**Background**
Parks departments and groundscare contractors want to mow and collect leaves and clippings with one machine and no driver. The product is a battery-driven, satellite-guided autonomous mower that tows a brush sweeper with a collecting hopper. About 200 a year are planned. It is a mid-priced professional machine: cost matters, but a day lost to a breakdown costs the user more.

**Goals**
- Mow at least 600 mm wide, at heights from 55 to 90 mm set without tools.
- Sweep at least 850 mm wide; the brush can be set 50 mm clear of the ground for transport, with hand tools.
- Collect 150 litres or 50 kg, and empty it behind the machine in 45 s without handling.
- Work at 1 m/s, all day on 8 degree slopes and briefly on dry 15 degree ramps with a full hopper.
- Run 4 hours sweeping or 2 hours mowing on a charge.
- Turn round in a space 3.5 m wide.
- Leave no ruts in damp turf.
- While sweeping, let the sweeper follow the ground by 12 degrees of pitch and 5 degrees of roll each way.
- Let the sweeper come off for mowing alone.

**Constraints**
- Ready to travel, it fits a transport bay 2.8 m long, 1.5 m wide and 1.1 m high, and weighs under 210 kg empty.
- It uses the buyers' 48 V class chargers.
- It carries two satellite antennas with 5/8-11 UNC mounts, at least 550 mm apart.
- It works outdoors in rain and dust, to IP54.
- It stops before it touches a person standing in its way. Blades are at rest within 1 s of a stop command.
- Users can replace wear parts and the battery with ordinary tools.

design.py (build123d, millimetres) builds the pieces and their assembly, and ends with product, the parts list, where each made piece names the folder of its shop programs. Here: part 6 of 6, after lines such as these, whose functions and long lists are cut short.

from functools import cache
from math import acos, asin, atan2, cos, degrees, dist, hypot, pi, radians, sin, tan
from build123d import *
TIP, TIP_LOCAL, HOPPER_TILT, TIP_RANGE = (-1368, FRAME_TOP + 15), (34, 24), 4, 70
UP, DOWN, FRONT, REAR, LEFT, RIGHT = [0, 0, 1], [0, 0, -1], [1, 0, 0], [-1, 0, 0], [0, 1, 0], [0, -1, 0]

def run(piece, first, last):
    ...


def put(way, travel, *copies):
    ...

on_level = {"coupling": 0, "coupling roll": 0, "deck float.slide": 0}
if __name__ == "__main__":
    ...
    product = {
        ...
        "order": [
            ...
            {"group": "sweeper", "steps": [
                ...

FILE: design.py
                put(LEFT, 60, "Tie spacer-2"),
                {"group": "right tie", "steps": [
                    {"put": ["Tie rod-1"]},
                    put([-0.184, 0, -0.9829], 60, "Thin nut M10-1"),
                    put([0.184, 0, 0.9829], 60, "Thin nut M10-3"),
                    put([-0.184, 0, -0.9829], 60, "Rod end eye-1", "Rod end ball-1"),
                    put([0.184, 0, 0.9829], 60, "Rod end eye-3", "Rod end ball-3"),
                ]},
                put(RIGHT, 60, "@right tie"),
                {"group": "left tie", "steps": [
                    {"put": ["Tie rod-2"]},
                    put([-0.184, 0, -0.9829], 60, "Thin nut M10-2"),
                    put([0.184, 0, 0.9829], 60, "Thin nut M10-4"),
                    put([-0.184, 0, -0.9829], 60, "Rod end eye-2", "Rod end ball-2"),
                    put([0.184, 0, 0.9829], 60, "Rod end eye-4", "Rod end ball-4"),
                ]},
                put(LEFT, 60, "@left tie"),
                put(RIGHT, 80, "Bolt M10x35-5", "Bolt M10x65-1"),
                put(LEFT, 80, "Bolt M10x35-6", "Bolt M10x65-2"),
                {"put": ["Lock nut M10-7"], "path": [[0, 18, 0], [0, 0, -25], [-300, 0, 0]]},
                {"put": ["Lock nut M10-8"], "path": [[0, -18, 0], [0, 0, -25], [-300, 0, 0]]},
            ]},
            put(REAR, 200, "@sweeper"),
            put(RIGHT, 60, "Hitch pin-1", "Ball pin-1"),
            put(LEFT, 60, "Hitch pin-2"),
            put(FRONT, 40, *run("Hitch clip", 1, 3)),
            put(FRONT, 40, "Sweeper plug-1"),
            put([-0.0698, 0, 0.9976], 120, "Remote control-1", "Remote face-1", "Neck strap-1"),
        ],
        "show": [
            {"move": {"screen hatch": 180, "lift stroke": -40, **on_level}, "seconds": 1},
            {"move": {"roll": 900, "sweep": 1440, "right cutter": 2880, "left cutter": 2880, **on_level}, "seconds": 2.5, "steady": True},
            {"move": {"lift stroke": 0, "tip": TIP_RANGE, **on_level}, "seconds": 2},
            {"move": {"tip": 0, "screen hatch": 0, **on_level}, "seconds": 1.5},
        ],
    }
